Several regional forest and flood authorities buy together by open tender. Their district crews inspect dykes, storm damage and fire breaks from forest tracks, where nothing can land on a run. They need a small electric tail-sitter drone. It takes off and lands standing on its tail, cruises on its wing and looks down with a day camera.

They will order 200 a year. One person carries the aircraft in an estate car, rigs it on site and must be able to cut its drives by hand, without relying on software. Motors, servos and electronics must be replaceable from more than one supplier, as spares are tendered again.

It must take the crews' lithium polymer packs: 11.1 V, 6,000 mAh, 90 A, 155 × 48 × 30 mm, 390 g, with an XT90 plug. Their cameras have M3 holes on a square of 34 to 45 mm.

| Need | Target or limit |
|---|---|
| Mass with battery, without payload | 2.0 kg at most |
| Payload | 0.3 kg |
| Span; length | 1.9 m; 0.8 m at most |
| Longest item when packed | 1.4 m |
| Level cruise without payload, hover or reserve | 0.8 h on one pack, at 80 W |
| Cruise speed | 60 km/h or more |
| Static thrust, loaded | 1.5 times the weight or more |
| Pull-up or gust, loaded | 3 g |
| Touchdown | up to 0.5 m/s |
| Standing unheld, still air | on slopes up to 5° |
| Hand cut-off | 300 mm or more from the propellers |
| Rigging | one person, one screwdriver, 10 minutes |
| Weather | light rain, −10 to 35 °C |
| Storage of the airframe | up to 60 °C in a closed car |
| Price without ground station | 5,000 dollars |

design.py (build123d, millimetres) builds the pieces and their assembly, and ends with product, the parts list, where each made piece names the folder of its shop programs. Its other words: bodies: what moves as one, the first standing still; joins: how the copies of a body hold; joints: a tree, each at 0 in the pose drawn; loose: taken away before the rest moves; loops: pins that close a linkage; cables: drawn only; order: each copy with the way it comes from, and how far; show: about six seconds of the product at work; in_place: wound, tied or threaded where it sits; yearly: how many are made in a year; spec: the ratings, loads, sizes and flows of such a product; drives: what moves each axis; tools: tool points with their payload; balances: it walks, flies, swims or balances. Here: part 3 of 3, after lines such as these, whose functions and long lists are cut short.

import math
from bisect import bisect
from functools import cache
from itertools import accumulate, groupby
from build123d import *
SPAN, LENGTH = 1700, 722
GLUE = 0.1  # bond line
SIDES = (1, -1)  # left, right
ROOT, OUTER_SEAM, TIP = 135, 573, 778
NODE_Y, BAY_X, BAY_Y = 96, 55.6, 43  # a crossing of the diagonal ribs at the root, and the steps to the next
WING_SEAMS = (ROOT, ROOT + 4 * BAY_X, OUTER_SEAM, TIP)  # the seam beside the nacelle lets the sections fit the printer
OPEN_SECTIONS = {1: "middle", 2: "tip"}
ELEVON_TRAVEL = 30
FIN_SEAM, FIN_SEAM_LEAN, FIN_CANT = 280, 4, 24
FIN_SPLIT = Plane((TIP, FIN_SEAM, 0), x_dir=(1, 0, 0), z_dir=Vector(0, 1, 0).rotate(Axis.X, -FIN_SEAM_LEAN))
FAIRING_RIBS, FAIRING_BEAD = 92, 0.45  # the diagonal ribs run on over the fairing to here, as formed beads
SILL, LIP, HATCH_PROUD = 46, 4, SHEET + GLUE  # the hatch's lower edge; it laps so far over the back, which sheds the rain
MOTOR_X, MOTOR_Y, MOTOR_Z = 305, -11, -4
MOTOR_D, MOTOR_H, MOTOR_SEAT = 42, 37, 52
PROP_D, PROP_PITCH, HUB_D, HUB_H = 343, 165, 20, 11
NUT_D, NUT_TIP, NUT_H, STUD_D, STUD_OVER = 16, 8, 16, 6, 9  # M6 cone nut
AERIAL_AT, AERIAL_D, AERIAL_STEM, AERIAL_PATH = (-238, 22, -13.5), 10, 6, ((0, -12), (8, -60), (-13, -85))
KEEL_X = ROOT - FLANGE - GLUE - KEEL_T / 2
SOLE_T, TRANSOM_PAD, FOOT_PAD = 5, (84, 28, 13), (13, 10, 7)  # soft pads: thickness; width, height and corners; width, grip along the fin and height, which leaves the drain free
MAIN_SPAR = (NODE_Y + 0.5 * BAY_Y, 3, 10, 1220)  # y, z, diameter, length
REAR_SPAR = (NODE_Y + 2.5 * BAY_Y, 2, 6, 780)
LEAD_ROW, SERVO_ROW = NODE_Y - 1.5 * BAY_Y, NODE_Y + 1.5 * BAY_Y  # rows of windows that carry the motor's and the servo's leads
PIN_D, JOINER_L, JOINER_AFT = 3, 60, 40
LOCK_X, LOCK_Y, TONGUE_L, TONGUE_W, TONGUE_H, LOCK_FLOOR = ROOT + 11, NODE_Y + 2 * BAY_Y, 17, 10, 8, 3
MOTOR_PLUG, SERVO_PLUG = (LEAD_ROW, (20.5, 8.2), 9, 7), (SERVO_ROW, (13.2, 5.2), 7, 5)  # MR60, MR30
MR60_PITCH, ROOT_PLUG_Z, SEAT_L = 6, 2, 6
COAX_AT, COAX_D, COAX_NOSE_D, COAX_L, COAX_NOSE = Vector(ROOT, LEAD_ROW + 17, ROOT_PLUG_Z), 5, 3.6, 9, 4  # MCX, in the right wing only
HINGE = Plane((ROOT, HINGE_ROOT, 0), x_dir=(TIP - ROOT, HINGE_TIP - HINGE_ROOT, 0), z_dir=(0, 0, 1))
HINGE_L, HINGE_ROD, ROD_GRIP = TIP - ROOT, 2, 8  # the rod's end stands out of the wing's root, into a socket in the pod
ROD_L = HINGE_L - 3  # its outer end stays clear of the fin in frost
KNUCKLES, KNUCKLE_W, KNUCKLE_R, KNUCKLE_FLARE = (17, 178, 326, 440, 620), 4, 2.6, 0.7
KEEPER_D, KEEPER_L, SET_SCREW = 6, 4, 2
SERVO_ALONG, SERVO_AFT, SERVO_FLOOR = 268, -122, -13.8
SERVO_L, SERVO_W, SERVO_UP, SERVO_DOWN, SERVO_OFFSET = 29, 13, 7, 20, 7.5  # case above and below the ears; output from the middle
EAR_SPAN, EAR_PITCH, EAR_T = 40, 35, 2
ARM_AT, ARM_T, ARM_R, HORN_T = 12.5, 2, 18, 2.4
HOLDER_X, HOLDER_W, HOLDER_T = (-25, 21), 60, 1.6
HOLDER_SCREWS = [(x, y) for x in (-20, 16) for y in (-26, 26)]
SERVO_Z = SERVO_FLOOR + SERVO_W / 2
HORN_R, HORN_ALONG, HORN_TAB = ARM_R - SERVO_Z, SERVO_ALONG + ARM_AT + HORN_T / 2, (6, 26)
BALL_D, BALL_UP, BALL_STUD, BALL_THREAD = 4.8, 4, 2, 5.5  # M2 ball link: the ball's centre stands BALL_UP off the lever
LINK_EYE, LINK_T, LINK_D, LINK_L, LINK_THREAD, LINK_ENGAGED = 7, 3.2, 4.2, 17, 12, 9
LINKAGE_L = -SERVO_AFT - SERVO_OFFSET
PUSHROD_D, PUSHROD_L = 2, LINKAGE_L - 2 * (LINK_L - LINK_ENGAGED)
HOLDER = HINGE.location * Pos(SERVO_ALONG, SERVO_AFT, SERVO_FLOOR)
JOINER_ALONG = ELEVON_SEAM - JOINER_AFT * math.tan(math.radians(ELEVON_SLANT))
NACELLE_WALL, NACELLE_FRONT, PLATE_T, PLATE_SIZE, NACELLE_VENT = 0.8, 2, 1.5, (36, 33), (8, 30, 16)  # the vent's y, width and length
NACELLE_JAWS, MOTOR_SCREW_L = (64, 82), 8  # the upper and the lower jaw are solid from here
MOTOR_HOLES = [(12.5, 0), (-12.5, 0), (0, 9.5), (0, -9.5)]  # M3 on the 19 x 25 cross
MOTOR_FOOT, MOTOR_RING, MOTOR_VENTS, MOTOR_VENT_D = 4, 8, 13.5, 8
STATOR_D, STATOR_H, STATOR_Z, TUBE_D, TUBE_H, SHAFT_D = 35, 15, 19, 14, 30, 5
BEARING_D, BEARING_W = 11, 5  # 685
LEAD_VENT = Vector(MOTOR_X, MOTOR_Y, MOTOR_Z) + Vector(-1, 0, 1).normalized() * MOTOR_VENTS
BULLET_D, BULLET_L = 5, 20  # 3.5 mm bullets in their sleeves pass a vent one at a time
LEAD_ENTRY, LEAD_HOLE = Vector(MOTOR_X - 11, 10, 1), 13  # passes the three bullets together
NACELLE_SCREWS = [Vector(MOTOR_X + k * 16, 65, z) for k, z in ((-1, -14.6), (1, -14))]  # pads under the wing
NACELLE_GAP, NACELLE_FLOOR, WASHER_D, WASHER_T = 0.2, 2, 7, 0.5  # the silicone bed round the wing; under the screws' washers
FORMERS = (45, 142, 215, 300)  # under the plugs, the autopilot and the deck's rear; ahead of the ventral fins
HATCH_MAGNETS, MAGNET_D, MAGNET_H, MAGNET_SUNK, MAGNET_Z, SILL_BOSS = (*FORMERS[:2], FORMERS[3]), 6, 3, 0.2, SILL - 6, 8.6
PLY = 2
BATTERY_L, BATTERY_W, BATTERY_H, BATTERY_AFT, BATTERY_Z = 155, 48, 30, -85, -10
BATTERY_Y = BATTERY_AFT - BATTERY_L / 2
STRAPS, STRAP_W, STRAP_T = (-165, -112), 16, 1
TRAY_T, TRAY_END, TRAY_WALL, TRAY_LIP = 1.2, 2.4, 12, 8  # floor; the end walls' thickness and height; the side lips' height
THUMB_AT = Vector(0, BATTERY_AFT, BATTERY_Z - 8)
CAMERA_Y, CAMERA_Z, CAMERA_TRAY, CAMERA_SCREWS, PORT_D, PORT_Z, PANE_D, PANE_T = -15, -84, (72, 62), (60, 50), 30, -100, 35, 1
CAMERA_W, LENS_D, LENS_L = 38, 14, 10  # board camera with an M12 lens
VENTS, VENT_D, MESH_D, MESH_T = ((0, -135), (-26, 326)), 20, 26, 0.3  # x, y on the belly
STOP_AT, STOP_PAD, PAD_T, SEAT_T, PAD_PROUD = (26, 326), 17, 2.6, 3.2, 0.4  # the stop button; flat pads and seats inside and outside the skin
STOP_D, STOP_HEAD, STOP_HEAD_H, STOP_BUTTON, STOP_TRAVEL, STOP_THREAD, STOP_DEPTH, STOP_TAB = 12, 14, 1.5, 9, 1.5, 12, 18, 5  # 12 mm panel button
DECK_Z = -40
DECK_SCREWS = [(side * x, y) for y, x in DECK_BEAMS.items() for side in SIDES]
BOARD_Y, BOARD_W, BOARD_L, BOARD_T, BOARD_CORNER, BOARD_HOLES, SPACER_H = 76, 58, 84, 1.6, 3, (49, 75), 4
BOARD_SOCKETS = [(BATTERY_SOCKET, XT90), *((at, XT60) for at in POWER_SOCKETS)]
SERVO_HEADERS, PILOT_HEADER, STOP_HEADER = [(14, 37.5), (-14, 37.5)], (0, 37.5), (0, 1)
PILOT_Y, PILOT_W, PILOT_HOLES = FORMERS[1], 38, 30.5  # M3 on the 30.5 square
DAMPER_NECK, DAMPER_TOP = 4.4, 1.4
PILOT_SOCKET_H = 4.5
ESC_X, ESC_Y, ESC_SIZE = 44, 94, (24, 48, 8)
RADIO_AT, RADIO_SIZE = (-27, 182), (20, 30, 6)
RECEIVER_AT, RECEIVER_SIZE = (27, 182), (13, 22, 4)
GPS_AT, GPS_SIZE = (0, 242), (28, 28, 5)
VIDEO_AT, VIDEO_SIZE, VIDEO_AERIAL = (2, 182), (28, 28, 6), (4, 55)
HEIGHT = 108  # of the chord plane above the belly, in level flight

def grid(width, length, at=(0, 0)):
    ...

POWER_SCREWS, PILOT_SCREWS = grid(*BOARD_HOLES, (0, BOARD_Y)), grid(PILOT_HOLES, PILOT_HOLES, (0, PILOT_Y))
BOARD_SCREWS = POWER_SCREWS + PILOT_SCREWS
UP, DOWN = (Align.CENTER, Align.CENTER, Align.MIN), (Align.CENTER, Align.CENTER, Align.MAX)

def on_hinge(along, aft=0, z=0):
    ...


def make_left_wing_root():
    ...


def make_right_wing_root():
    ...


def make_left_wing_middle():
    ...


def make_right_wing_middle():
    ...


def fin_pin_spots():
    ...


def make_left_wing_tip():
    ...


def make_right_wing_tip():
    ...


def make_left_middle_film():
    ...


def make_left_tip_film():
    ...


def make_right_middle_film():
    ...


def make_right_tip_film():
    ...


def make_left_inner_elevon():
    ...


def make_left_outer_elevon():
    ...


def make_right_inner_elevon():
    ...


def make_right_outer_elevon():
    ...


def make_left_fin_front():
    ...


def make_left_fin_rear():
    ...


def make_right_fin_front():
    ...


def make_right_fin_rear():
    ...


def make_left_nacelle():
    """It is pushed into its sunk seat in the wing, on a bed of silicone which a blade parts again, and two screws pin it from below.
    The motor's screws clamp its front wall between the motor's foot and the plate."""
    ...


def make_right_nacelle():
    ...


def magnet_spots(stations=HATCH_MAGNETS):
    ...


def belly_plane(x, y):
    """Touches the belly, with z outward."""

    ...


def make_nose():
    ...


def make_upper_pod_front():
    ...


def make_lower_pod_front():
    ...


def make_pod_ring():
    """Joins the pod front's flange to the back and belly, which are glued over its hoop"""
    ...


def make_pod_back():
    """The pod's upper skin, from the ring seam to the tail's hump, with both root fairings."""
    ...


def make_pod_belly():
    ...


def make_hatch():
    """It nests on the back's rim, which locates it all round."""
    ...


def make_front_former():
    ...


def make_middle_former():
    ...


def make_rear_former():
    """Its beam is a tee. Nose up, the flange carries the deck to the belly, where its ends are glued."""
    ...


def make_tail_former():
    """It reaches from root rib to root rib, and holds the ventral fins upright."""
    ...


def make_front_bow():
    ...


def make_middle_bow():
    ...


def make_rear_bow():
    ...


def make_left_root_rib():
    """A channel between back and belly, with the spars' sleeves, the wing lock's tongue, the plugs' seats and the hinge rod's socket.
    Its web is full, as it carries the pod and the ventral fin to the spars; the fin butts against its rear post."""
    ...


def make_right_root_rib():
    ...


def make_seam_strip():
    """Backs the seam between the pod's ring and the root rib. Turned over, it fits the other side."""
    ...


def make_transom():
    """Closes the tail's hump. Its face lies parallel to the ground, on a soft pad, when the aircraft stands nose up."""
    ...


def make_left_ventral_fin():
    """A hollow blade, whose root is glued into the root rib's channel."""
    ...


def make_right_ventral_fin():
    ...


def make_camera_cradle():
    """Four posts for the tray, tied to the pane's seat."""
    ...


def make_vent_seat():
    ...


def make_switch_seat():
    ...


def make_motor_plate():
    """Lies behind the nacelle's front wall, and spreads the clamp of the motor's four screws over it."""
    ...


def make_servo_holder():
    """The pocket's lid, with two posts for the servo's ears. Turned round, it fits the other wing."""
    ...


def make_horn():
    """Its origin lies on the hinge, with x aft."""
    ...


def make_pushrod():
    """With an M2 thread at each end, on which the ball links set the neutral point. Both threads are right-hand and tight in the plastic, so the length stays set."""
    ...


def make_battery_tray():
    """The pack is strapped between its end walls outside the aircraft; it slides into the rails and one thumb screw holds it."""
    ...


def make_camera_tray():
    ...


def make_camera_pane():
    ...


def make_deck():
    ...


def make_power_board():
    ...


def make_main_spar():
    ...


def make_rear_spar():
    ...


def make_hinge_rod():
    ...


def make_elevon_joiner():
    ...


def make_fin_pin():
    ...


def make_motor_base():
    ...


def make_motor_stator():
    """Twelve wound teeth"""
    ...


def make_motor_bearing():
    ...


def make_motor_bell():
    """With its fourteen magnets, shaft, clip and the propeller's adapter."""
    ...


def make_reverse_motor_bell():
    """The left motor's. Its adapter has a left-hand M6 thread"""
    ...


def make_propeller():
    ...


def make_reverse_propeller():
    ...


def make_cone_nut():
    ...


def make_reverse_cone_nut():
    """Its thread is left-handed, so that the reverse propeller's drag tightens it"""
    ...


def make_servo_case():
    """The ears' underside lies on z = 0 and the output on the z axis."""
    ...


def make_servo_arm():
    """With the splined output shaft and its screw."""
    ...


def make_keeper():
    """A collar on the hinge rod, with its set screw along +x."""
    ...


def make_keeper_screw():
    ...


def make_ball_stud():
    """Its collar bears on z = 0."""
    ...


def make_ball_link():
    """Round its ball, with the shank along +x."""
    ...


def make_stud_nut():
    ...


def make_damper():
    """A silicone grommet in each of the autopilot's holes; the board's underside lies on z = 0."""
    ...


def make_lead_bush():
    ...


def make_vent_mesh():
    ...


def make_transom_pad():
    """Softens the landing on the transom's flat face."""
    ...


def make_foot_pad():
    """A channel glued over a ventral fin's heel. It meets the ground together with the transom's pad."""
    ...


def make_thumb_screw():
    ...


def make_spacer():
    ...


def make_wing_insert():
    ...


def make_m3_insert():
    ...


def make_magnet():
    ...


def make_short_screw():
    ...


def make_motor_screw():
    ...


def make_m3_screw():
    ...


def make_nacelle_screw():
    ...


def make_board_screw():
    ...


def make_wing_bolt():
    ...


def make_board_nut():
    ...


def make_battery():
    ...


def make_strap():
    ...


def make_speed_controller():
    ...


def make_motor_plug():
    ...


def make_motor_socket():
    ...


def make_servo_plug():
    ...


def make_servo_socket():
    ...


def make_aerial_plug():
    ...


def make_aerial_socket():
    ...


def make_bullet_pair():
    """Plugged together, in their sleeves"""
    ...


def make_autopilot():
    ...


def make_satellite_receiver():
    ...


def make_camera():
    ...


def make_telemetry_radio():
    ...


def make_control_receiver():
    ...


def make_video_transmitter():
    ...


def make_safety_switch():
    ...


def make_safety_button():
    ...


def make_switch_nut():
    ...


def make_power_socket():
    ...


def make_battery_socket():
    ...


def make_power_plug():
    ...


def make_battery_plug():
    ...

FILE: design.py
def make_aerial():
    with BuildPart() as aerial:
        with BuildLine(Plane.XZ) as path:
            FilletPolyline((0, 0), *AERIAL_PATH, radius=10)
        with BuildSketch():
            Circle(AERIAL_D / 2)
        sweep(path=path.line)
        fillet(aerial.faces().filter_by(GeomType.PLANE).sort_by(Axis.Z)[0].edges(), 4)
        Cylinder(AERIAL_STEM / 2, 6, align=UP)
    return aerial.part


# ---------------------------------------------------------------- places
AIR = Pos(0, 0, HEIGHT)
DECK_TOP = DECK_Z + PLY
BOARD_Z = DECK_TOP + SPACER_H
BOARD_TOP = BOARD_Z + BOARD_T
SERVO_AXIS = SERVO_AFT + SERVO_OFFSET
X, Y, Z = Vector(1, 0, 0), Vector(0, 1, 0), Vector(0, 0, 1)


def way(side, v):
    """A direction of the left wing (side 1), or its mirror on the right (side -1)."""
    x, y, z = v
    return [side * x, y, z]


def spot(side, p):
    return way(side, Vector(p) + Z * HEIGHT)


def place(side, origin, x_dir=X, z_dir=Z):
    return Plane(tuple(spot(side, origin)), x_dir=tuple(way(side, x_dir)), z_dir=tuple(way(side, z_dir))).location


def along_hinge(*point):
    """Left and right, with z outward along the hinge and x aft."""
    return [place(side, on_hinge(*point), HINGE.y_dir, HINGE.x_dir) for side in SIDES]


MOTORS = [AIR * Pos(side * MOTOR_X, MOTOR_Y, MOTOR_Z) * Rot(90, 0, 0) for side in SIDES]
LEFT_MOTOR, RIGHT_MOTOR = MOTORS
ON_SEAT, ON_HUB = Pos(Z=MOTOR_SEAT + HUB_H / 2), Pos(Z=MOTOR_SEAT + HUB_H)
SERVOS = along_hinge(SERVO_ALONG, SERVO_AXIS, SERVO_Z)
KEEPERS = [place(side, on_hinge(KNUCKLES[0] + (KNUCKLE_W + KEEPER_L) / 2 + GLUE), -Z, HINGE.x_dir) for side in SIDES]
HOLDERS = [place(side, HOLDER.position, HINGE.x_dir) for side in SIDES]
BALLS = [place(side, on_hinge(SERVO_ALONG + ARM_AT, aft, -HORN_R), HINGE.y_dir * toward, -HINGE.x_dir) for side in SIDES for aft, toward in ((SERVO_AXIS, 1), (0, -1))]  # on the arm, on the horn
SOCKETS = [AIR * Location((x, BOARD_Y + y, BOARD_TOP), turn) for (x, y, turn), _ in BOARD_SOCKETS]
PLUGS = [at * Pos(Z=kind[3]) for at, (_, kind) in zip(SOCKETS, BOARD_SOCKETS)]
MOTOR_JOINTS, SERVO_JOINTS = ([place(side, (ROOT, y, ROOT_PLUG_Z), Y, X) for side in SIDES] for y in (LEAD_ROW, SERVO_ROW))
PHASES = [Vector(0, 0, 0.6).rotate(Axis.Y, 120 * k) for k in (-1, 0, 1)]  # three in a triangle, in their diameters
BULLETS = [LEAD_ENTRY + phase * (BULLET_D + 1) + Y * (BULLET_L / 2 + 1) for phase in PHASES]
STOP = belly_plane(*STOP_AT).offset(PAD_PROUD)
TRAY_POSTS = [AIR * Pos(x, y, CAMERA_Z) for x, y in grid(*CAMERA_SCREWS, (0, CAMERA_Y))]
NACELLE_PADS = [place(side, p, X, -Z) for side in SIDES for p in NACELLE_SCREWS]
THUMB = place(1, THUMB_AT, X, Y)
SHORT_SCREWS = [
    *(servo * Pos(k * EAR_PITCH / 2 - SERVO_OFFSET, 0, EAR_T) for servo in SERVOS for k in SIDES),
    *(holder * Pos(x, y, -HOLDER_T) * Rot(180, 0, 0) for holder in HOLDERS for x, y in HOLDER_SCREWS),
    *(AIR * Pos(x, y, DECK_TOP) for x, y in DECK_SCREWS),
]

if __name__ == "__main__":
    assembly = Compound(children=[
        AIR * make_pod_belly(),  # Pod belly-1
        AIR * make_pod_back(),  # Pod back-1
        AIR * make_lower_pod_front(),  # Lower pod front-1
        AIR * make_upper_pod_front(),  # Upper pod front-1
        AIR * make_nose(),  # Nose-1
        AIR * make_hatch(),  # Hatch-1
        AIR * make_pod_ring(),  # Pod ring-1
        AIR * make_front_former(),  # Front former-1
        AIR * make_middle_former(),  # Middle former-1
        AIR * make_rear_former(),  # Rear former-1
        AIR * make_tail_former(),  # Tail former-1
        AIR * make_left_root_rib(),  # Left root rib-1
        AIR * make_right_root_rib(),  # Right root rib-1
        AIR * make_left_ventral_fin(),  # Left ventral fin-1
        AIR * make_right_ventral_fin(),  # Right ventral fin-1
        AIR * make_transom(),  # Transom-1
        AIR * make_camera_cradle(),  # Camera cradle-1
        AIR * make_vent_seat(),  # Vent seat-1
        AIR * make_switch_seat(),  # Switch seat-1
        AIR * make_front_bow(),  # Front bow-1
        AIR * make_middle_bow(),  # Middle bow-1
        AIR * make_rear_bow(),  # Rear bow-1
        *[AIR * Rot(Y=turn) * make_seam_strip() for turn in (0, 180)],  # Seam strip
        AIR * make_left_wing_root(),  # Left wing root-1
        AIR * make_left_wing_middle(),  # Left wing middle-1
        AIR * make_left_wing_tip(),  # Left wing tip-1
        AIR * make_left_middle_film(),  # Left middle film-1
        AIR * make_left_tip_film(),  # Left tip film-1
        AIR * make_left_inner_elevon(),  # Left inner elevon-1
        AIR * make_left_outer_elevon(),  # Left outer elevon-1
        AIR * Rot(Y=FIN_CANT) * make_left_fin_front(),  # Left fin front-1
        AIR * Rot(Y=FIN_CANT) * make_left_fin_rear(),  # Left fin rear-1
        AIR * make_left_nacelle(),  # Left nacelle-1
        AIR * make_right_wing_root(),  # Right wing root-1
        AIR * make_right_wing_middle(),  # Right wing middle-1
        AIR * make_right_wing_tip(),  # Right wing tip-1
        AIR * make_right_middle_film(),  # Right middle film-1
        AIR * make_right_tip_film(),  # Right tip film-1
        AIR * make_right_inner_elevon(),  # Right inner elevon-1
        AIR * make_right_outer_elevon(),  # Right outer elevon-1
        AIR * Rot(Y=-FIN_CANT) * make_right_fin_front(),  # Right fin front-1
        AIR * Rot(Y=-FIN_CANT) * make_right_fin_rear(),  # Right fin rear-1
        AIR * make_right_nacelle(),  # Right nacelle-1
        place(1, (0, *MAIN_SPAR[:2]), Y, X) * make_main_spar(),  # Main spar-1
        place(1, (0, *REAR_SPAR[:2]), Y, X) * make_rear_spar(),  # Rear spar-1
        *[at * make_hinge_rod() for at in along_hinge(ROD_L / 2 - ROD_GRIP)],  # Hinge rod
        *[at * make_elevon_joiner() for at in along_hinge(JOINER_ALONG, JOINER_AFT)],  # Elevon joiner
        *[place(side, p, Y, X) * make_fin_pin() for side in SIDES for p in fin_pin_spots()],  # Fin pin
        *[place(side, (LOCK_X, LOCK_Y, -TONGUE_H / 2), X, -Z) * make_wing_insert() for side in SIDES],  # Wing insert
        *[place(side, (LOCK_X, LOCK_Y, -TONGUE_H / 2 - LOCK_FLOOR), X, -Z) * make_wing_bolt() for side in SIDES],  # Wing bolt
        *[motor * Pos(Z=-NACELLE_FRONT - PLATE_T) * make_motor_plate() for motor in MOTORS],  # Motor plate
        *[place(side, LEAD_VENT + Y * (NACELLE_FRONT + PLATE_T), X, Y) * make_lead_bush() for side in SIDES],  # Lead bush
        *[motor * Pos(x, y, -NACELLE_FRONT - PLATE_T) * Rot(180, 0, 0) * make_motor_screw() for motor in MOTORS for x, y in MOTOR_HOLES],  # Motor screw
        *[motor * make_motor_base() for motor in MOTORS],  # Motor base
        *[motor * make_motor_stator() for motor in MOTORS],  # Motor stator
        *[motor * Pos(Z=z) * make_motor_bearing() for motor in MOTORS for z in (0, TUBE_H - BEARING_W)],  # Motor bearing
        LEFT_MOTOR * make_reverse_motor_bell(),  # Reverse motor bell-1
        RIGHT_MOTOR * make_motor_bell(),  # Motor bell-1
        LEFT_MOTOR * ON_SEAT * make_reverse_propeller(),  # Reverse propeller-1
        RIGHT_MOTOR * ON_SEAT * make_propeller(),  # Propeller-1
        LEFT_MOTOR * ON_HUB * make_reverse_cone_nut(),  # Reverse cone nut-1
        RIGHT_MOTOR * ON_HUB * make_cone_nut(),  # Cone nut-1
        *[holder * make_servo_holder() for holder in HOLDERS],  # Servo holder
        *[servo * make_servo_case() for servo in SERVOS],  # Servo case
        *[place(side, on_hinge(SERVO_ALONG, SERVO_AXIS, SERVO_Z), -Z, HINGE.x_dir) * make_servo_arm() for side in SIDES],  # Servo arm
        *[place(side, on_hinge(HORN_ALONG), HINGE.y_dir) * make_horn() for side in SIDES],  # Horn
        *[at * Pos(LINKAGE_L / 2, 0, BALL_UP) * Rot(Y=90) * make_pushrod() for at in BALLS[::2]],  # Pushrod
        *[at * make_ball_stud() for at in BALLS],  # Ball stud
        *[at * make_ball_link() for at in BALLS],  # Ball link
        *[at * Pos(Z=-lever) * Rot(180, 0, 0) * make_stud_nut() for at, lever in zip(BALLS, (ARM_T, HORN_T) * 2)],  # Stud nut
        *[at * make_keeper() for at in KEEPERS],  # Keeper
        *[at * Pos(X=KEEPER_D / 2) * Rot(Y=90) * make_keeper_screw() for at in KEEPERS],  # Keeper screw
        *[at * make_short_screw() for at in SHORT_SCREWS],  # Short screw
        *[AIR * Pos(x, y, z - down) * make_magnet() for down in (MAGNET_H + MAGNET_SUNK, -MAGNET_SUNK) for x, y, z in magnet_spots()],  # Magnet
        AIR * make_battery_tray(),  # Battery tray-1
        THUMB * Pos(Z=TRAY_END) * make_thumb_screw(),  # Thumb screw-1
        AIR * Pos(0, BATTERY_Y, BATTERY_Z) * make_battery(),  # Battery-1
        *[AIR * Pos(0, y, BATTERY_Z + (BATTERY_H - TRAY_T) / 2) * make_strap() for y in STRAPS],  # Strap
        AIR * Pos(0, CAMERA_Y, CAMERA_Z) * make_camera_tray(),  # Camera tray-1
        AIR * Pos(0, CAMERA_Y, PORT_Z) * make_camera_pane(),  # Camera pane-1
        AIR * Pos(0, CAMERA_Y, CAMERA_Z + PLY) * make_camera(),  # Camera-1
        *[at * make_m3_insert() for at in (*TRAY_POSTS, *NACELLE_PADS, THUMB)],  # M3 insert
        *[at * Pos(Z=PLY) * make_m3_screw() for at in TRAY_POSTS],  # M3 screw
        *[at * Pos(Z=NACELLE_FLOOR) * make_nacelle_screw() for at in NACELLE_PADS],  # Nacelle screw
        AIR * Pos(Z=DECK_Z) * make_deck(),  # Deck-1
        AIR * Pos(0, BOARD_Y, BOARD_Z) * make_power_board(),  # Power board-1
        SOCKETS[0] * make_battery_socket(),  # Battery socket-1
        PLUGS[0] * make_battery_plug(),  # Battery plug-1
        *[at * make_power_socket() for at in SOCKETS[1:]],  # Power socket
        *[at * make_power_plug() for at in PLUGS[1:]],  # Power plug
        AIR * Pos(0, PILOT_Y, BOARD_Z) * make_autopilot(),  # Autopilot-1
        *[AIR * Pos(x, y, BOARD_Z) * make_spacer() for x, y in POWER_SCREWS],  # Spacer
        *[AIR * Pos(x, y, BOARD_Z) * make_damper() for x, y in PILOT_SCREWS],  # Damper
        *[AIR * Pos(x, y, BOARD_TOP + up) * make_board_screw() for holes, up in ((POWER_SCREWS, 0), (PILOT_SCREWS, DAMPER_TOP)) for x, y in holes],  # Board screw
        *[AIR * Pos(x, y, DECK_Z) * Rot(180, 0, 0) * make_board_nut() for x, y in BOARD_SCREWS],  # Board nut
        *[AIR * Pos(side * ESC_X, ESC_Y, DECK_TOP) * make_speed_controller() for side in SIDES],  # Speed controller
        *[at * make_motor_plug() for at in MOTOR_JOINTS],  # Motor plug
        *[at * make_motor_socket() for at in MOTOR_JOINTS],  # Motor socket
        *[at * make_servo_plug() for at in SERVO_JOINTS],  # Servo plug
        *[at * make_servo_socket() for at in SERVO_JOINTS],  # Servo socket
        place(-1, COAX_AT, Y, X) * make_aerial_plug(),  # Aerial plug-1
        place(-1, COAX_AT, Y, X) * make_aerial_socket(),  # Aerial socket-1
        *[place(side, p, X, Y) * make_bullet_pair() for side in SIDES for p in BULLETS],  # Bullet pair
        AIR * Pos(*GPS_AT, DECK_TOP) * make_satellite_receiver(),  # Satellite receiver-1
        AIR * Pos(*RADIO_AT, DECK_TOP) * make_telemetry_radio(),  # Telemetry radio-1
        AIR * Pos(*RECEIVER_AT, DECK_TOP) * make_control_receiver(),  # Control receiver-1
        AIR * Pos(*VIDEO_AT, DECK_TOP) * make_video_transmitter(),  # Video transmitter-1
        AIR * STOP.location * make_safety_switch(),  # Safety switch-1
        AIR * STOP.location * make_safety_button(),  # Safety button-1
        AIR * STOP.location * Pos(Z=-PAD_PROUD - SEAT_T) * make_switch_nut(),  # Switch nut-1
        *[AIR * belly_plane(*at).location * Pos(Z=-deep) * make_vent_mesh() for at, deep in zip(VENTS, (PAD_T, SEAT_T))],  # Vent mesh
        AIR * Pos(*AERIAL_AT) * make_aerial(),  # Aerial-1
        AIR * make_transom_pad(),  # Transom pad-1
        *[AIR * Pos(X=side * KEEL_X) * make_foot_pad() for side in SIDES],  # Foot pad
    ])


# ---------------------------------------------------------------- product
WHITE, CREAM, MAROON = "#ecebe7 plastic", "#e2ded2 plastic", "#843a4e paint"
MOTOR = "brushless outrunner motor 3515, 850 KV, 12 slots, 14 poles, 11.1 V 44 A, with M6 propeller adapter, from a pair with right-hand and left-hand thread"
SERVO = "hobby servo mini 20 g, digital, coreless, metal gears, ball bearing, 6 V, 0.55 N m"
BALL_LINK = "ball link M2, with a 4.8 mm ball on an M2 stud"
STOP_SWITCH = "panel push button 12 mm, latching, flush, 2 A"
WINGS = [(1, 1, "Left", "left"), (-1, 2, "Right", "right")]  # side, number of its copies, names
BELLS, PROPELLERS, CONE_NUTS = ([f"Reverse {name.lower()}-1", f"{name}-1"] for name in ("Motor bell", "Propeller", "Cone nut"))  # left, right
STUD_THREAD = (True, STUD_D, 1, [0, 0, MOTOR_SEAT + 6], [0, 0, MOTOR_SEAT + HUB_H + STUD_OVER])
NUT_THREAD = (False, STUD_D, 1, [0, 0, 0], [0, 0, STUD_OVER + 1.5])


def copies(name, first, count):
    return [f"{name}-{first + k}" for k in range(count)]


def threaded(threads):
    """Each thread: male, diameter, pitch, from, to."""
    return {"threads": [dict(zip(("male", "d", "pitch", "from", "to"), t)) for t in threads]} if threads else {}


def made(name, material, finish, *threads):
    return {name: {"folder": name.lower().replace(" ", "_"), "material": material, "finish": finish} | threaded(threads)}


def bought(what, material, finish, grams, *threads):
    return {"bought": what, "material": material, "finish": finish, "grams": grams} | threaded(threads)


def wing_bodies(side, n, Side, name):
    return {
        f"{name} propeller": [BELLS[n - 1], PROPELLERS[n - 1], CONE_NUTS[n - 1]],
        f"{name} elevon": [f"{Side} inner elevon-1", f"{Side} outer elevon-1", f"Elevon joiner-{n}", f"Horn-{n}", f"Ball stud-{2 * n}", f"Stud nut-{2 * n}"],
        f"{name} servo arm": [f"Servo arm-{n}", f"Ball stud-{2 * n - 1}", f"Stud nut-{2 * n - 1}"],
        f"{name} pushrod": [f"Pushrod-{n}", *copies("Ball link", 2 * n - 1, 2)],
    }


def hinge_axis(side):
    """A positive angle lifts the trailing edge on both wings."""
    return way(side, HINGE.x_dir * side)


def wing_joints(side, n, Side, name):
    hinge = lambda what, on, at, axis: {"name": f"{name} {what}", "type": "hinge", "on": on, "moves": f"{name} {what}", "at": spot(side, at), "axis": axis}
    return [
        hinge("propeller", "airframe", (MOTOR_X, MOTOR_Y, MOTOR_Z), [0, side, 0]),  # a positive turn pulls forward on both wings
        hinge("elevon", "airframe", on_hinge(HORN_ALONG), hinge_axis(side)) | {"range": [-ELEVON_TRAVEL, ELEVON_TRAVEL]},
        hinge("servo arm", "airframe", on_hinge(HORN_ALONG, SERVO_AXIS, SERVO_Z), hinge_axis(side)),
        hinge("pushrod", f"{name} servo arm", on_hinge(HORN_ALONG, SERVO_AXIS, -HORN_R), hinge_axis(side)),
    ]


def wing_drives(side, n, Side, name):
    """The motor gives 0.0112 N m an ampere. It hovers the loaded aircraft at 24 A and 5,300 rpm, and pulls 21 N at the 40 A to which
    its own controller limits it: thrust is 1.65 times the loaded weight. The top speed is reached in forward flight only.
    The propellers turn opposite ways, each with its inner blade rising, so their torques and gyroscopic moments cancel.
    The linkage gives at least 1.4 times the servo's torque, with 0.3 degrees of play."""
    return [
        {"joint": f"{name} propeller", "by": [f"Motor stator-{n}", BELLS[n - 1]], "rated": 0.32, "peak": 0.44, "speed": 44000},
        {"joint": f"{name} elevon", "by": [f"Servo case-{n}", f"Servo arm-{n}"], "rated": 0.25, "peak": 0.77, "speed": 300},
    ]


def root_plugs(side, n, half):
    return [f"Motor {half}-{n}", f"Servo {half}-{n}", *([f"Aerial {half}-1"] if side < 0 else [])]


def wing_joins(side, n, Side, name):
    root, middle, tip, inner, outer, fin, rear, nacelle = (f"{Side} {p}-1" for p in WING_PIECES)
    plugs, sockets = root_plugs(side, n, "plug"), root_plugs(side, n, "socket")
    glued = [(middle, root), (tip, middle), (fin, tip), (rear, fin), (outer, inner), (f"Elevon joiner-{n}", inner), (f"Elevon joiner-{n}", outer), (f"Horn-{n}", inner), (f"Lead bush-{n}", f"Motor plate-{n}"), (nacelle, root)]
    glued += [(pin, piece) for pin in copies("Fin pin", 2 * n - 1, 2) for piece in (tip, fin)] + [(f"{Side} {part} film-1", f"{Side} wing {part}-1") for part in OPEN_SECTIONS.values()]
    glued += [(plug, root) for plug in plugs] + [(socket, f"{Side} root rib-1") for socket in sockets]  # their glue sets with the wing on, so that they line up
    mated = [[plug, socket, "press"] for plug, socket in zip(plugs, sockets)]  # held by their spring contacts and pulled by hand
    return [*([a, b, "glue"] for a, b in glued), *mated]


def put(what, direction=None, travel=0):
    step = {"put": [what] if isinstance(what, str) else what}
    return step | ({"from": list(direction), "travel": travel} if travel else {})


def group(name, steps, direction, travel):
    return [{"group": name, "steps": steps}, put(f"@{name}", direction, travel)]


def wing_order(side, n, Side, name):
    root, middle, tip, inner, outer, fin, rear, nacelle = (f"{Side} {p}-1" for p in WING_PIECES)
    out, along, back, aft = way(side, X), way(side, HINGE.x_dir), way(side, -HINGE.x_dir), way(side, HINGE.y_dir)
    motor = [f"Motor base-{n}", f"Motor stator-{n}", BELLS[n - 1], *copies("Motor bearing", 2 * n - 1, 2)]
    links = [put([f"Ball link-{k}", f"Ball stud-{k}"], way(side, HINGE.y_dir * end), 12) for k, end in ((2 * n - 1, -1), (2 * n, 1))]
    steps = [
        put(root), put(copies("M3 insert", 2 * n + 3, 2), -Z, 20),
        put(root_plugs(side, n, "plug"), way(side, -X), 20), put(copies("Bullet pair", 3 * n - 2, 3), -Y, 35),
        put(middle, out, 20), put(tip, out, 20),  # the spars line the sections up while the glue sets
        put([f"{Side} {part} film-1" for part in OPEN_SECTIONS.values()], -Z, 20), *([put("Aerial-1", -Z, 20)] if side < 0 else []),
        *group(f"{name} control surface", [put(inner), put(f"Elevon joiner-{n}", along, 60), put(outer, along, 60), put(f"Horn-{n}", -Z, 25)], aft, 40),
        {"group": f"{name} collar", "steps": [put(f"Keeper-{n}"), put(f"Keeper screw-{n}", -Z, 5)]},
        put(f"@{name} collar") | {"path": [way(side, HINGE.y_dir * -2.5), [0, 0, -20]]}, put(f"Hinge rod-{n}", back, HINGE_L + 10), put(copies("Fin pin", 2 * n - 1, 2), out, 20),
        *group(f"{name} fin", [put(fin), put(rear, FIN_SPLIT.z_dir, 20)], out, 30),
        *group(f"{name} motor", [put(nacelle), put(f"Motor plate-{n}") | {"path": [[0, 4, 0], [0, 40, 7.3], [0, 90, 0]]}, put(motor, -Y, 20), put([*copies("Motor screw", 4 * n - 3, 4), f"Lead bush-{n}"]) | {"path": [[0, 20, 0], [0, 110, 6]]}], -Y, 130),
        put(copies("Nacelle screw", 2 * n - 1, 2), -Z, 20),
        *group(f"{name} servo", [put(f"Servo holder-{n}"), put([f"Servo case-{n}", f"Servo arm-{n}"], Z, 35), put(copies("Short screw", 2 * n - 1, 2), along, 30)], -Z, 35),
        put(copies("Short screw", 4 * n + 1, 4), -Z, 20),
        *group(f"{name} linkage", [put(f"Pushrod-{n}"), *links], back, 15), put(copies("Stud nut", 2 * n - 1, 2), along, 10),
    ]
    sockets = put(root_plugs(side, n, "socket")) | {"path": [way(side, X * -90), [0, 0, 130]]}
    return [sockets, *group(f"{name} wing", steps, out, MAIN_SPAR[3] / 2), put(f"Wing bolt-{n}", -Z, 35)]


def cable(d, colour, side, *points):
    """points: a place and the direction there."""
    return {"d": d, "finish": f"{colour} rubber", "through": [["airframe", spot(side, p), way(side, Vector(v).normalized())] for p, v in points]}


def plug_pole(k, pole):
    """Where the plus (1) or minus (-1) lead leaves the board's plug k."""
    pitch, *_, grip = BOARD_SOCKETS[k][1]
    return (PLUGS[k] * Pos(pole * pitch / 2, 0, grip - HEIGHT)).position


def pilot_socket(x, y):
    return Vector(x, PILOT_Y + y, BOARD_TOP + PILOT_SOCKET_H)


def ribbon(colours, step, side, *points):
    """Thin cores side by side, one step apart."""
    return [cable(0.9, colour, side, *((Vector(p) + Vector(step) * (k - (len(colours) - 1) / 2), v) for p, v in points)) for k, colour in enumerate(colours)]


def jumper(cores, start, end, rise=9):
    """Supply, return and signals, in an arch from one upright plug to another."""
    start, end = Vector(start), Vector(end)
    across = Vector(end.X - start.X, end.Y - start.Y)
    crown = Vector(start.X, start.Y, max(start.Z, end.Z) + rise) + across / 2
    return ribbon(("red", "black", "white", "yellow", "green", "blue")[:cores], across.cross(Z).normalized(), 1, (start, Z), (crown, across), (end, -Z))


def board_header(at):
    return Vector(at[0], BOARD_Y + at[1], BOARD_TOP + 6)


def lead_ends(y, size, body, nose):
    """Where the leads enter a root plug and leave its socket."""
    return Vector(ROOT + body, y, ROOT_PLUG_Z), Vector(ROOT - body - nose, y, ROOT_PLUG_Z)


def wing_cables(side, n, Side, name):
    esc_z, esc_front, esc_rear = DECK_TOP + ESC_SIZE[2] / 2, ESC_Y - ESC_SIZE[1] / 2, ESC_Y + ESC_SIZE[1] / 2
    (plug, socket), (servo_plug, servo_socket) = lead_ends(*MOTOR_PLUG), lead_ends(*SERVO_PLUG)
    leads = []
    for k, (colour, phase, bullet) in enumerate(zip(("black", "yellow", "red"), PHASES, BULLETS), -1):
        lane, pole = Vector(0, phase.X, phase.Z) * 2.4, Y * MR60_PITCH * k
        motor = [(LEAD_VENT + phase * 2.4 + Y * y, Y) for y in (-STATOR_Z + STATOR_H / 2 + 3, NACELLE_FRONT + PLATE_T)]
        slack = [(lane + (ROOT + 2.3 * BAY_X, LEAD_ROW + 28, 2), -X), (lane + (ROOT + 1.3 * BAY_X, LEAD_ROW, 2), -X)]  # lets the bullets be drawn out
        leads.append(cable(2.4, colour, side, *motor, (bullet - Y * BULLET_L / 2, Y), (bullet + Y * BULLET_L / 2, Y), (lane + (ROOT + 2.55 * BAY_X, LEAD_ROW + 14, 2), (-1, 1, 0)), *slack, (plug + pole, -X)))
        leads.append(cable(2.4, colour, side, (socket + pole, -X), ((FAIRING_RIBS - 8, LEAD_ROW + 4 * k, ROOT_PLUG_Z), -X), ((ESC_X + 10 + 3 * k, 40 + 3 * k, -18), (-1, 0.8, -1.2)), ((ESC_X + 5 * k, esc_front, esc_z), Y)))
    for pole, colour in ((1, "red"), (-1, "black")):
        top, x = Vector(*way(side, plug_pole(n, pole))), ESC_X + 3 + 4 * pole
        leads.append(cable(3, colour, side, (top, Z), (top + Vector(13, 8, 14), (1, 1, 0)), ((x, esc_rear - 10, -9), (0, 1, -0.5)), ((x, esc_rear + 14, esc_z + 11), -Z), ((x, esc_rear, esc_z), -Y)))
    servo_lead = lambda *points: ribbon(("orange", "red", "brown"), (0.7, -0.7, 0.7), side, *points)
    return [
        *leads,
        *ribbon(("white", "black", "yellow"), (0.9, 0.9, 0), side, ((ESC_X - 8, esc_rear, esc_z), Y), ((27, PILOT_Y - 10, -20), (-1, 0.5, 0.4)), (pilot_socket(16, -5.5), -Z)),
        *servo_lead((on_hinge(SERVO_ALONG - SERVO_DOWN, SERVO_AFT, SERVO_Z), -X), ((WING_SEAMS[1], SERVO_ROW, ROOT_PLUG_Z), -X), (servo_plug, -X)),
        *servo_lead((servo_socket, -X), ((FAIRING_RIBS - 10, SERVO_ROW, ROOT_PLUG_Z), -X), ((24, 126, -10), (-0.6, -1, 0)), (board_header(SERVO_HEADERS[0]), -Z)),
    ]

def pod_cables():
    on_top = lambda at, size: Vector(at[0], at[1] - size[1] / 2 + 3, DECK_TOP + size[2])
    leads = [cable(4, colour, 1, ((pole * 6, BATTERY_AFT, BATTERY_Z + 22), Y), ((pole * 6, 20, 20), Y), (plug_pole(0, pole), -Z)) for pole, colour in ((1, "red"), (-1, "black"))]
    stem, camera = Vector(AERIAL_AT) + Z * 6, (0, CAMERA_Y + CAMERA_W / 2 - 4, CAMERA_Z + PLY + BOARD_T + PILOT_SOCKET_H)
    return [
        *leads,
        *ribbon(("red", "black", "yellow"), X, 1, (camera, Z), ((0, FORMERS[0], DECK_Z - 14), Y), ((-ESC_X, PILOT_Y, DECK_Z - 14), Y), ((-46, PILOT_Y + 18, DECK_Z), Z), ((-22, PILOT_Y - 2, -10), (0.7, -1, 0)), (pilot_socket(-5.5, -16), -Z)),
        *jumper(6, board_header(PILOT_HEADER), pilot_socket(5.5, -16)),
        *jumper(6, on_top(GPS_AT, GPS_SIZE), pilot_socket(-5.5, 16), 14),
        *jumper(4, on_top(RADIO_AT, RADIO_SIZE), pilot_socket(-16, 5.5)),
        *jumper(3, on_top(RECEIVER_AT, RECEIVER_SIZE), pilot_socket(16, 5.5)),
        *jumper(3, on_top(VIDEO_AT, VIDEO_SIZE), pilot_socket(5.5, 16)),
        *(cable(1.2, colour, 1, (board_header(STOP_HEADER) + X * k, Z), ((14 + k, PILOT_Y - 30, -7), Y), ((22 + k, FORMERS[2], -7), Y), ((20 + k, FORMERS[3], 2), Y), (STOP.from_local_coords((k * STOP_TAB / 2, 0, -STOP_DEPTH - STOP_TAB)), STOP.z_dir)) for k, colour in ((-1, "red"), (1, "black"))),
        cable(1.2, "black", 1, (stem, Z), (stem + Vector(5, 5, 7), (1, 1, 0)), ((-ROOT - 1.5 * BAY_X, LEAD_ROW + 6, -3), (1, 0.6, 0)), ((-ROOT - BAY_X / 2, LEAD_ROW + 4, -4), X), (way(-1, COAX_AT + X * COAX_L), X)),
        cable(1.2, "black", 1, (way(-1, COAX_AT - X * COAX_L), X), ((-FAIRING_RIBS, COAX_AT.Y, ROOT_PLUG_Z), X), ((-74, 75, -6), Y), ((-62, 140, -16), (0.3, 1, 0)), ((RADIO_AT[0] - RADIO_SIZE[0] / 2, RADIO_AT[1] + 8, DECK_TOP + 3), X)),
    ]


WING_PIECES = {"wing root": WHITE, "wing middle": WHITE, "wing tip": WHITE, "inner elevon": MAROON, "outer elevon": MAROON, "fin front": MAROON, "fin rear": MAROON, "nacelle": CREAM}
INSERT_SEATS = ["Camera cradle-1"] * 4 + ["Left wing root-1"] * 2 + ["Right wing root-1"] * 2 + ["Lower pod front-1"]
RIBS, KEELS, FRONTS = ["Left root rib-1", "Right root rib-1"], ["Left ventral fin-1", "Right ventral fin-1"], ["Lower pod front-1", "Upper pod front-1"]
FRAMES, BOWS = [f"{at} former-1" for at in ("Front", "Middle", "Rear", "Tail")], [f"{at} bow-1" for at in ("Front", "Middle", "Rear")]
BETWEEN_SKINS = ["Pod ring-1", *FRAMES, *RIBS, "Transom-1", *copies("Seam strip", 1, 2)]
ON_BELLY = ["Camera cradle-1", "Vent seat-1", "Switch seat-1"]
MAGNET_SEATS = [seat for seat in (*FRAMES[:2], FRAMES[3], *BOWS) for _ in SIDES]
MODULES = ["Speed controller-1", "Speed controller-2", "Satellite receiver-1", "Telemetry radio-1", "Control receiver-1", "Video transmitter-1"]
both_wings = lambda listing: [entry for wing in WINGS for entry in listing(*wing)]
flown = lambda turns, left, right: {"move": {"left propeller": 360 * turns, "right propeller": 360 * turns, "left elevon": left * ELEVON_TRAVEL, "right elevon": right * ELEVON_TRAVEL}, "seconds": 1, "steady": True}

product = {
    "name": "Printed tail-sitter VTOL flying wing",
    "yearly": 200,
    "pieces": {
        **{k: v for name in ("Pod belly", "Pod back", "Hatch") for k, v in made(name, "ASA", WHITE).items()},
        **{k: v for copy in ("Nose-1", *FRONTS, *BETWEEN_SKINS, *KEELS, *ON_BELLY, *BOWS) for k, v in made(copy[:-2], "PA12", WHITE).items()},
        **{k: v for wing in WINGS for name, finish in WING_PIECES.items() for k, v in made(f"{wing[2]} {name}", "PA12", finish).items()},
        **made("Motor plate", "aluminium 5052-H32", "aluminium"),
        **made("Servo holder", "PETG", WHITE),
        **made("Horn", "PETG", WHITE),
        **made("Pushrod", "stainless steel 304", "stainless steel", *((True, PUSHROD_D, 0.4, [0, 0, end * PUSHROD_L / 2], [0, 0, end * (PUSHROD_L / 2 - LINK_THREAD)]) for end in SIDES)),
        **made("Battery tray", "PA12", WHITE),
        **made("Camera tray", "plywood", "plywood"),
        **made("Deck", "plywood", "plywood"),
        **made("Camera pane", "acrylic", "clear"),
        **made("Power board", "FR4", "green plastic"),
        "Main spar": bought(f"wrapped carbon fibre tube 10 x 9 x {MAIN_SPAR[3]}", "carbon fibre", "black plastic", 28),
        "Rear spar": bought(f"carbon fibre tube 6 x 5 x {REAR_SPAR[3]}", "carbon fibre", "black plastic", 10),
        "Hinge rod": bought(f"carbon fibre rod 2 x {ROD_L}", "carbon fibre", "black plastic", 3),
        "Elevon joiner": bought("carbon fibre rod 3 x 60", "carbon fibre", "black plastic", 0.6),
        "Fin pin": bought("carbon fibre rod 3 x 16", "carbon fibre", "black plastic", 0.2),
        **{f"{wing[2]} {part} film": bought("iron-on polyester covering film from the roll, 36 g/m2", "PET", WHITE, 1.6) for wing in WINGS for part in OPEN_SECTIONS.values()},
        "Motor base": bought(MOTOR, "aluminium 7075", "#96284a paint", 13, *((False, 3, 0.5, [x, y, 0], [x, y, MOTOR_FOOT]) for x, y in MOTOR_HOLES)),
        "Motor stator": bought(MOTOR, "copper on silicon steel", "copper", 60),
        "Motor bearing": bought(MOTOR, "bearing steel", "steel", 2),
        "Motor bell": bought(MOTOR, "aluminium and steel", "black anodised", 47, STUD_THREAD),
        "Reverse motor bell": bought(MOTOR, "aluminium and steel", "black anodised", 47, STUD_THREAD),  # left-hand thread
        "Propeller": bought("two-blade electric propeller 13.5 x 6.5 inch, right-hand, bore 6", "PA6-GF30", "#85827f plastic", 28),
        "Reverse propeller": bought("two-blade electric propeller 13.5 x 6.5 inch, left-hand, bore 6", "PA6-GF30", "#85827f plastic", 28),
        "Cone nut": bought("propeller cone nut M6", "aluminium 6061", "black anodised", 4, NUT_THREAD),
        "Reverse cone nut": bought("propeller cone nut M6, left-hand thread", "aluminium 6061", "black anodised", 4, NUT_THREAD),
        "Servo case": bought(SERVO, "PA6-GF30", "black plastic", 18),
        "Servo arm": bought(SERVO, "acetal on steel", "white plastic", 2),
        "Keeper": bought("shaft collar 2 x 6 x 4, tapped M2", "brass", "nickel", 0.8, (False, SET_SCREW, 0.4, [KEEPER_D / 2, 0, 0], [HINGE_ROD / 2, 0, 0])),
        "Keeper screw": {"bought": "ISO4026 M2x2"},
        "Ball stud": bought(BALL_LINK, "stainless steel 303", "stainless steel", 0.7, (True, BALL_STUD, 0.4, [0, 0, 0], [0, 0, -BALL_THREAD])),
        "Ball link": bought(BALL_LINK, "acetal (POM)", "black plastic", 0.3, (False, PUSHROD_D, 0.4, [LINK_L, 0, BALL_UP], [LINK_L - LINK_THREAD, 0, BALL_UP])),
        "Stud nut": {"bought": "ISO10511 M2"},
        "Battery": bought("lithium polymer pack 3S 11.1 V 6000 mAh 15C, with protection and thermistor", "lithium polymer cells in shrink sleeve", "#27488c plastic", 390),
        "Strap": bought("hook-and-loop battery strap 16 x 250", "fabric", "black fabric", 2),
        "Power socket": bought("XT60 connector 60 A, board half", "PA6 and brass", "#e8b818 plastic", 3.3),
        "Power plug": bought("XT60 connector 60 A, cable half", "PA6 and brass", "#e8b818 plastic", 3.3),
        "Battery socket": bought("XT90 connector, 45 A lasting, 90 A peak, board half", "PA6 and brass", "#e8b818 plastic", 7),
        "Battery plug": bought("XT90 connector, 45 A lasting, 90 A peak, cable half", "PA6 and brass", "#e8b818 plastic", 7),
        "Motor plug": bought("MR60 three-pole connector, 30 A lasting, 60 A peak, wing half", "PA6 and brass", "#e8b818 plastic", 4),
        "Motor socket": bought("MR60 three-pole connector, 30 A lasting, 60 A peak, pod half", "PA6 and brass", "#e8b818 plastic", 4),
        "Servo plug": bought("MR30 three-pole connector 15 A, wing half", "PA6 and brass", "#e8b818 plastic", 1.3),
        "Servo socket": bought("MR30 three-pole connector 15 A, pod half", "PA6 and brass", "#e8b818 plastic", 1.3),
        "Aerial plug": bought("MCX push-on coaxial connector, wing half", "brass", "brass", 0.9),
        "Aerial socket": bought("MCX push-on coaxial connector, pod half", "brass", "brass", 0.9),
        "Bullet pair": bought("bullet connector pair 3.5 mm, 60 A peak, sleeved", "brass in shrink sleeve", "black plastic", 1),
        "Speed controller": bought("brushless speed controller 50 A, 2S to 4S, coated, with current sensor, limiter and telemetry", "FR4 and aluminium", "dark grey plastic", 22),
        "Autopilot": bought("autopilot board 5 V 1 W, coated, with gyroscopes, accelerometers, barometer and video overlay, holes 30.5", "FR4", "#20304a plastic", 9),
        "Satellite receiver": bought("GNSS receiver module with compass, 5 V 0.25 W", "FR4 and ceramic", "#b9a583 plastic", 9),
        "Telemetry radio": bought("telemetry radio module 5 V 0.5 W", "FR4", "#2c6a45 plastic", 5),
        "Control receiver": bought("radio control receiver 2.4 GHz with chip aerial, 5 V 0.2 W", "FR4", "black plastic", 1.5),
        "Camera": bought("day camera board 38 x 38 with M12 lens, 5 V 1 W", "FR4 and glass", "black plastic", 10),
        "Aerial": bought("telemetry stub aerial, bent", "ABS on brass", "black plastic", 6),
        "Video transmitter": bought("video transmitter 5.8 GHz with card recorder and whip aerial, 5 V 3 W", "FR4", "black plastic", 9),
        "Safety switch": bought(STOP_SWITCH, "stainless steel 304", "stainless steel", 5, (True, STOP_D, 0.75, [0, 0, 0], [0, 0, -STOP_THREAD])),
        "Safety button": bought(STOP_SWITCH, "stainless steel 304", "stainless steel", 0.8),
        "Switch nut": bought("panel nut M12 x 0.75", "nickel brass", "nickel", 1.1, (False, STOP_D, 0.75, [0, 0, 0], [0, 0, -3])),
        "Vent mesh": bought("self-adhesive vent mesh disc 26, water-repellent, 0.2 mm openings", "PET", "black fabric", 0.1),
        "Lead bush": bought("nylon cable bush, bore 8, for a 10 mm hole", "PA6", "black plastic", 0.1),
        "Transom pad": bought(f"soft silicone sponge sheet {SOLE_T} mm, cut to shape", "silicone sponge", "black rubber", 3),
        "Foot pad": bought(f"firm silicone sponge sheet {FOOT_PAD[2]} mm, cut to shape", "silicone sponge", "black rubber", 0.5),
        "Damper": bought("silicone damping grommet M3, 6 x 7", "silicone", "#3a68b0 rubber", 0.15),
        "Thumb screw": bought("nylon knurled thumb screw M3x6, head 12", "PA6", "black plastic", 0.5, (True, 3, 0.5, [0, 0, 0], [0, 0, -6])),
        "Nacelle screw": bought("pan head screw M3x6 with captive washer 7", "stainless steel 304", "stainless steel", 0.8, (True, 3, 0.5, [0, 0, 0], [0, 0, WASHER_T - 6])),
        "Magnet": {"bought": "MAGNET 6x3"},
        "Wing insert": {"bought": "INSERT M4x6"},
        "M3 insert": {"bought": "INSERT M3x4"},
        "Wing bolt": bought("nylon pan head screw M4x10", "PA6", "white plastic", 0.3, (True, 4, 0.7, [0, 0, 0], [0, 0, -10])),
        "Board screw": bought("nylon pan head screw M3x12", "PA6", "black plastic", 0.15, (True, 3, 0.5, [0, 0, 0], [0, 0, -12])),
        "Board nut": bought("nylon nut M3", "PA6", "black plastic", 0.05, (False, 3, 0.5, [0, 0, 0], [0, 0, 2.4])),
        "Spacer": bought(f"nylon distance sleeve, outside 6, bore 3.2, {SPACER_H} long", "PA6", "white plastic", 0.1),
        "M3 screw": {"bought": "ISO7045 M3x6"},  # set with removable thread lock
        "Short screw": {"bought": "TAPPING 2.2x6.5"},
        "Motor screw": {"bought": f"ISO4762 M3x{MOTOR_SCREW_L}"},  # set with removable thread lock
    },
    "bodies": {"airframe": ["Pod belly-1"], "hatch": ["Hatch-1", *BOWS, *copies("Magnet", 7, 6)], "stop button": ["Safety button-1"], **wing_bodies(*WINGS[0]), **wing_bodies(*WINGS[1])},
    "joints": [
        *both_wings(wing_joints),
        {"name": "hatch", "type": "slide", "on": "airframe", "moves": "hatch", "at": spot(1, (0, FORMERS[1], SILL)), "axis": [0, 0, 1], "range": [0, 90], "loose": True},  # the rim centres it, and six pairs of magnets hold it with about 40 N
        {"name": "stop button", "type": "slide", "on": "airframe", "moves": "stop button", "at": spot(1, STOP.origin), "axis": list(-STOP.z_dir), "range": [0, STOP_TRAVEL]},
    ],
    "loops": [{"between": [f"{name} pushrod", f"{name} elevon"], "at": spot(side, on_hinge(HORN_ALONG, 0, -HORN_R)), "axis": hinge_axis(side)} for side, _, _, name in WINGS],
    "drives": both_wings(wing_drives),
    "tools": [{"on": "Camera tray-1", "at": spot(1, (0, CAMERA_Y, CAMERA_Z + PLY)), "payload_kg": 0.3}],  # a larger camera takes the board camera's place
    "joins": [
        *both_wings(wing_joins),
        *([half, other, "glue"] for half in FRONTS for other in ("Nose-1", "Pod ring-1")), [*FRONTS, "glue"],
        *([piece, "Pod belly-1", "glue"] for piece in BETWEEN_SKINS + ON_BELLY), *([piece, "Pod back-1", "glue"] for piece in (*BETWEEN_SKINS, "Pod belly-1")),
        *([piece, rib, "glue"] for keel, rib in zip(KEELS, RIBS) for piece in (keel, FRAMES[3])),
        *([a, b, "glue"] for a, b in [("Vent mesh-1", FRONTS[0]), ("Vent mesh-2", "Vent seat-1"), ("Camera pane-1", "Camera cradle-1"), ("Aerial-1", "Right wing root-1")]),
        *([bow, "Hatch-1", "glue"] for bow in BOWS),
        ["Transom pad-1", "Transom-1", "glue"], *([pad, keel, "glue"] for pad, keel in zip(copies("Foot pad", 1, 2), KEELS)),
        *([magnet, seat, "glue"] for magnet, seat in zip(copies("Magnet", 1, 12), MAGNET_SEATS)),
        ["Camera-1", "Camera tray-1", "glue"], *([unit, "Deck-1", "glue"] for unit in MODULES),  # double-sided tape that peels off
        *([small, "Deck-1", "glue"] for small in copies("Board nut", 1, 8) + copies("Spacer", 1, 4)),  # so that the boards are changed from above
        *([insert, rib, "press"] for insert, rib in zip(copies("Wing insert", 1, 2), RIBS)),  # knurled and melted in with a hot tip
        *([insert, seat, "press"] for insert, seat in zip(copies("M3 insert", 1, 9), INSERT_SEATS)),  # knurled and melted in with a hot tip
        *([socket, "Power board-1", "solder"] for socket in ("Battery socket-1", *copies("Power socket", 1, 2))),
        *([f"{kind} plug-{k}", f"{kind} socket-{k}", "press"] for kind, k in (("Battery", 1), ("Power", 1), ("Power", 2))),  # held by their spring contacts and pulled by hand
        *([strap, held, "tie"] for strap in copies("Strap", 1, 2) for held in ("Battery-1", "Battery tray-1")),  # drawn tight and closed by hook and loop
    ],
    # Rails and leads
    # 11.1 V, 35 A in a loaded hover and 83 A for seconds: battery (90 A), 10 AWG, XT90, power board with its current shunt.
    #   From there, on each side: 60 A fuse, power transistor, XT60 and 14 AWG to the 50 A speed controller, which measures its own current and limits it to 40 A;
    #   then three 16 AWG phases by the MR60 in the root rib and the bullets behind the leading edge to the motor (20 A rms each in hover, 33 A at most).
    #   The left speed controller is set to reverse its phase order, so that its motor turns against the right one.
    # Stop: the latching button under the tail, 390 mm behind the propellers, holds both power transistors on by a two-wire lead. Open, it cuts the drives without the autopilot.
    # 6 V, 3 A: the servos' own step-down converter, with a 2 A fuse for each servo (1.4 A at stall), by keyed three-wire leads and the MR30 in the root rib.
    # 5 V, 3 A: a second converter feeds the autopilot by a six-wire lead that also carries the servo pulses and the voltage and current readings.
    #   The autopilot feeds the satellite receiver, control receiver, telemetry radio, camera and video transmitter (1.2 A in all).
    # Signals: pulse, ground and telemetry between autopilot and each speed controller; video from the camera through the autopilot's overlay to the video transmitter;
    #   radio to its aerial by coaxial cable and the MCX in the right root rib.
    # The pack is charged outside the aircraft. Its balance lead and the small plugs on the signal leads are not drawn
    # The motors have no encoders or brakes; each servo reads its own potentiometer.
    "cables": [*both_wings(wing_cables), *pod_cables()],
    "order": [
        put("Pod belly-1"), put(ON_BELLY[:2], Z, 120), put("Switch seat-1", -STOP.z_dir, 60), put("Vent mesh-2", Z, 60),
        put(["Safety switch-1", "Safety button-1"], STOP.z_dir, 30), put("Switch nut-1", -STOP.z_dir, 60),
        put(copies("M3 insert", 1, 4), Z, 100), put("Camera pane-1", Z, 110), put("Camera tray-1", Z, 100), put(copies("M3 screw", 1, 4), Z, 100), put("Camera-1", Z, 110),
        put(["Pod ring-1", *FRAMES, "Transom-1"], Z, 120), *(put(rib, way(side, X), 40) for side, rib in zip(SIDES, RIBS)),
        put(copies("Wing insert", 1, 2), -Z, 25), put(KEELS, -Z, 30), put(copies("Seam strip", 1, 2), Z, 30), put(copies("Magnet", 1, 6), Z, 20), put("Pod back-1", Z, 120),
        put(["Transom pad-1", *copies("Foot pad", 1, 2)], Y, 20),
        *group("forebody", [put(FRONTS[0]), put("M3 insert-9", Y, 20), put("Vent mesh-1", Z, 100), put(FRONTS[1], Z, 20), put("Nose-1", -Y, 70)], -Y, 20),
        *group("avionics", [
            put("Deck-1"), put(copies("Spacer", 1, 4), Z, 10),
            *group("power module", [put("Power board-1"), put(["Battery socket-1", *copies("Power socket", 1, 2)], Z, 10)], Z, 20),
            *group("damped autopilot", [put("Autopilot-1"), put(copies("Damper", 1, 4), -Z, 10)], Z, 20),
            put(copies("Board screw", 1, 8), Z, 30), put(copies("Board nut", 1, 8), -Z, 10), put(MODULES, Z, 20),
        ], Z, 170),
        put(copies("Short screw", 13, 6), Z, 160), put(copies("Power plug", 1, 2), Z, 130),
        put(["Main spar-1", "Rear spar-1"], X, 760),  # unglued: the wings' blind sleeves shut them in
        *both_wings(wing_order),
        put(PROPELLERS, -Y, 30), put(CONE_NUTS, -Y, 20),  # after both motors' directions are checked
        {"group": "pack", "steps": [put("Battery tray-1"), put("Battery-1", Z, 20), put(copies("Strap", 1, 2)) | {"in_place": "threaded"}]},
        put("@pack") | {"path": [[0, 104, 0], [0, 0, 45], [0, 115, 0], [0, 0, 95]]}, put("Thumb screw-1") | {"path": [[0, 70, 0], [0, 0, 140]]},
        put("Battery plug-1", Z, 130),  # the battery is plugged in last, with the stop button open
        *group("lid", [put("Hatch-1"), put(BOWS, -Z, 70), put(copies("Magnet", 7, 6), -Z, 10)], Z, 70),
    ],
    "show": [flown(1, 0, 0), flown(3, 1, 1), flown(6, -1, -1), flown(9, 1, -1), flown(12, -1, 1), flown(15, 0, 0)],
    "balances": True,
    "spec": {"size": [SPAN, LENGTH, None], "grams": 2000, "volts": 11.1, "watts": 80, "run_hours": 0.8, "loads": [{"on": base, "newtons": 22, "way": [0, -1, 0]} for base in copies("Motor base", 1, 2)]},
}
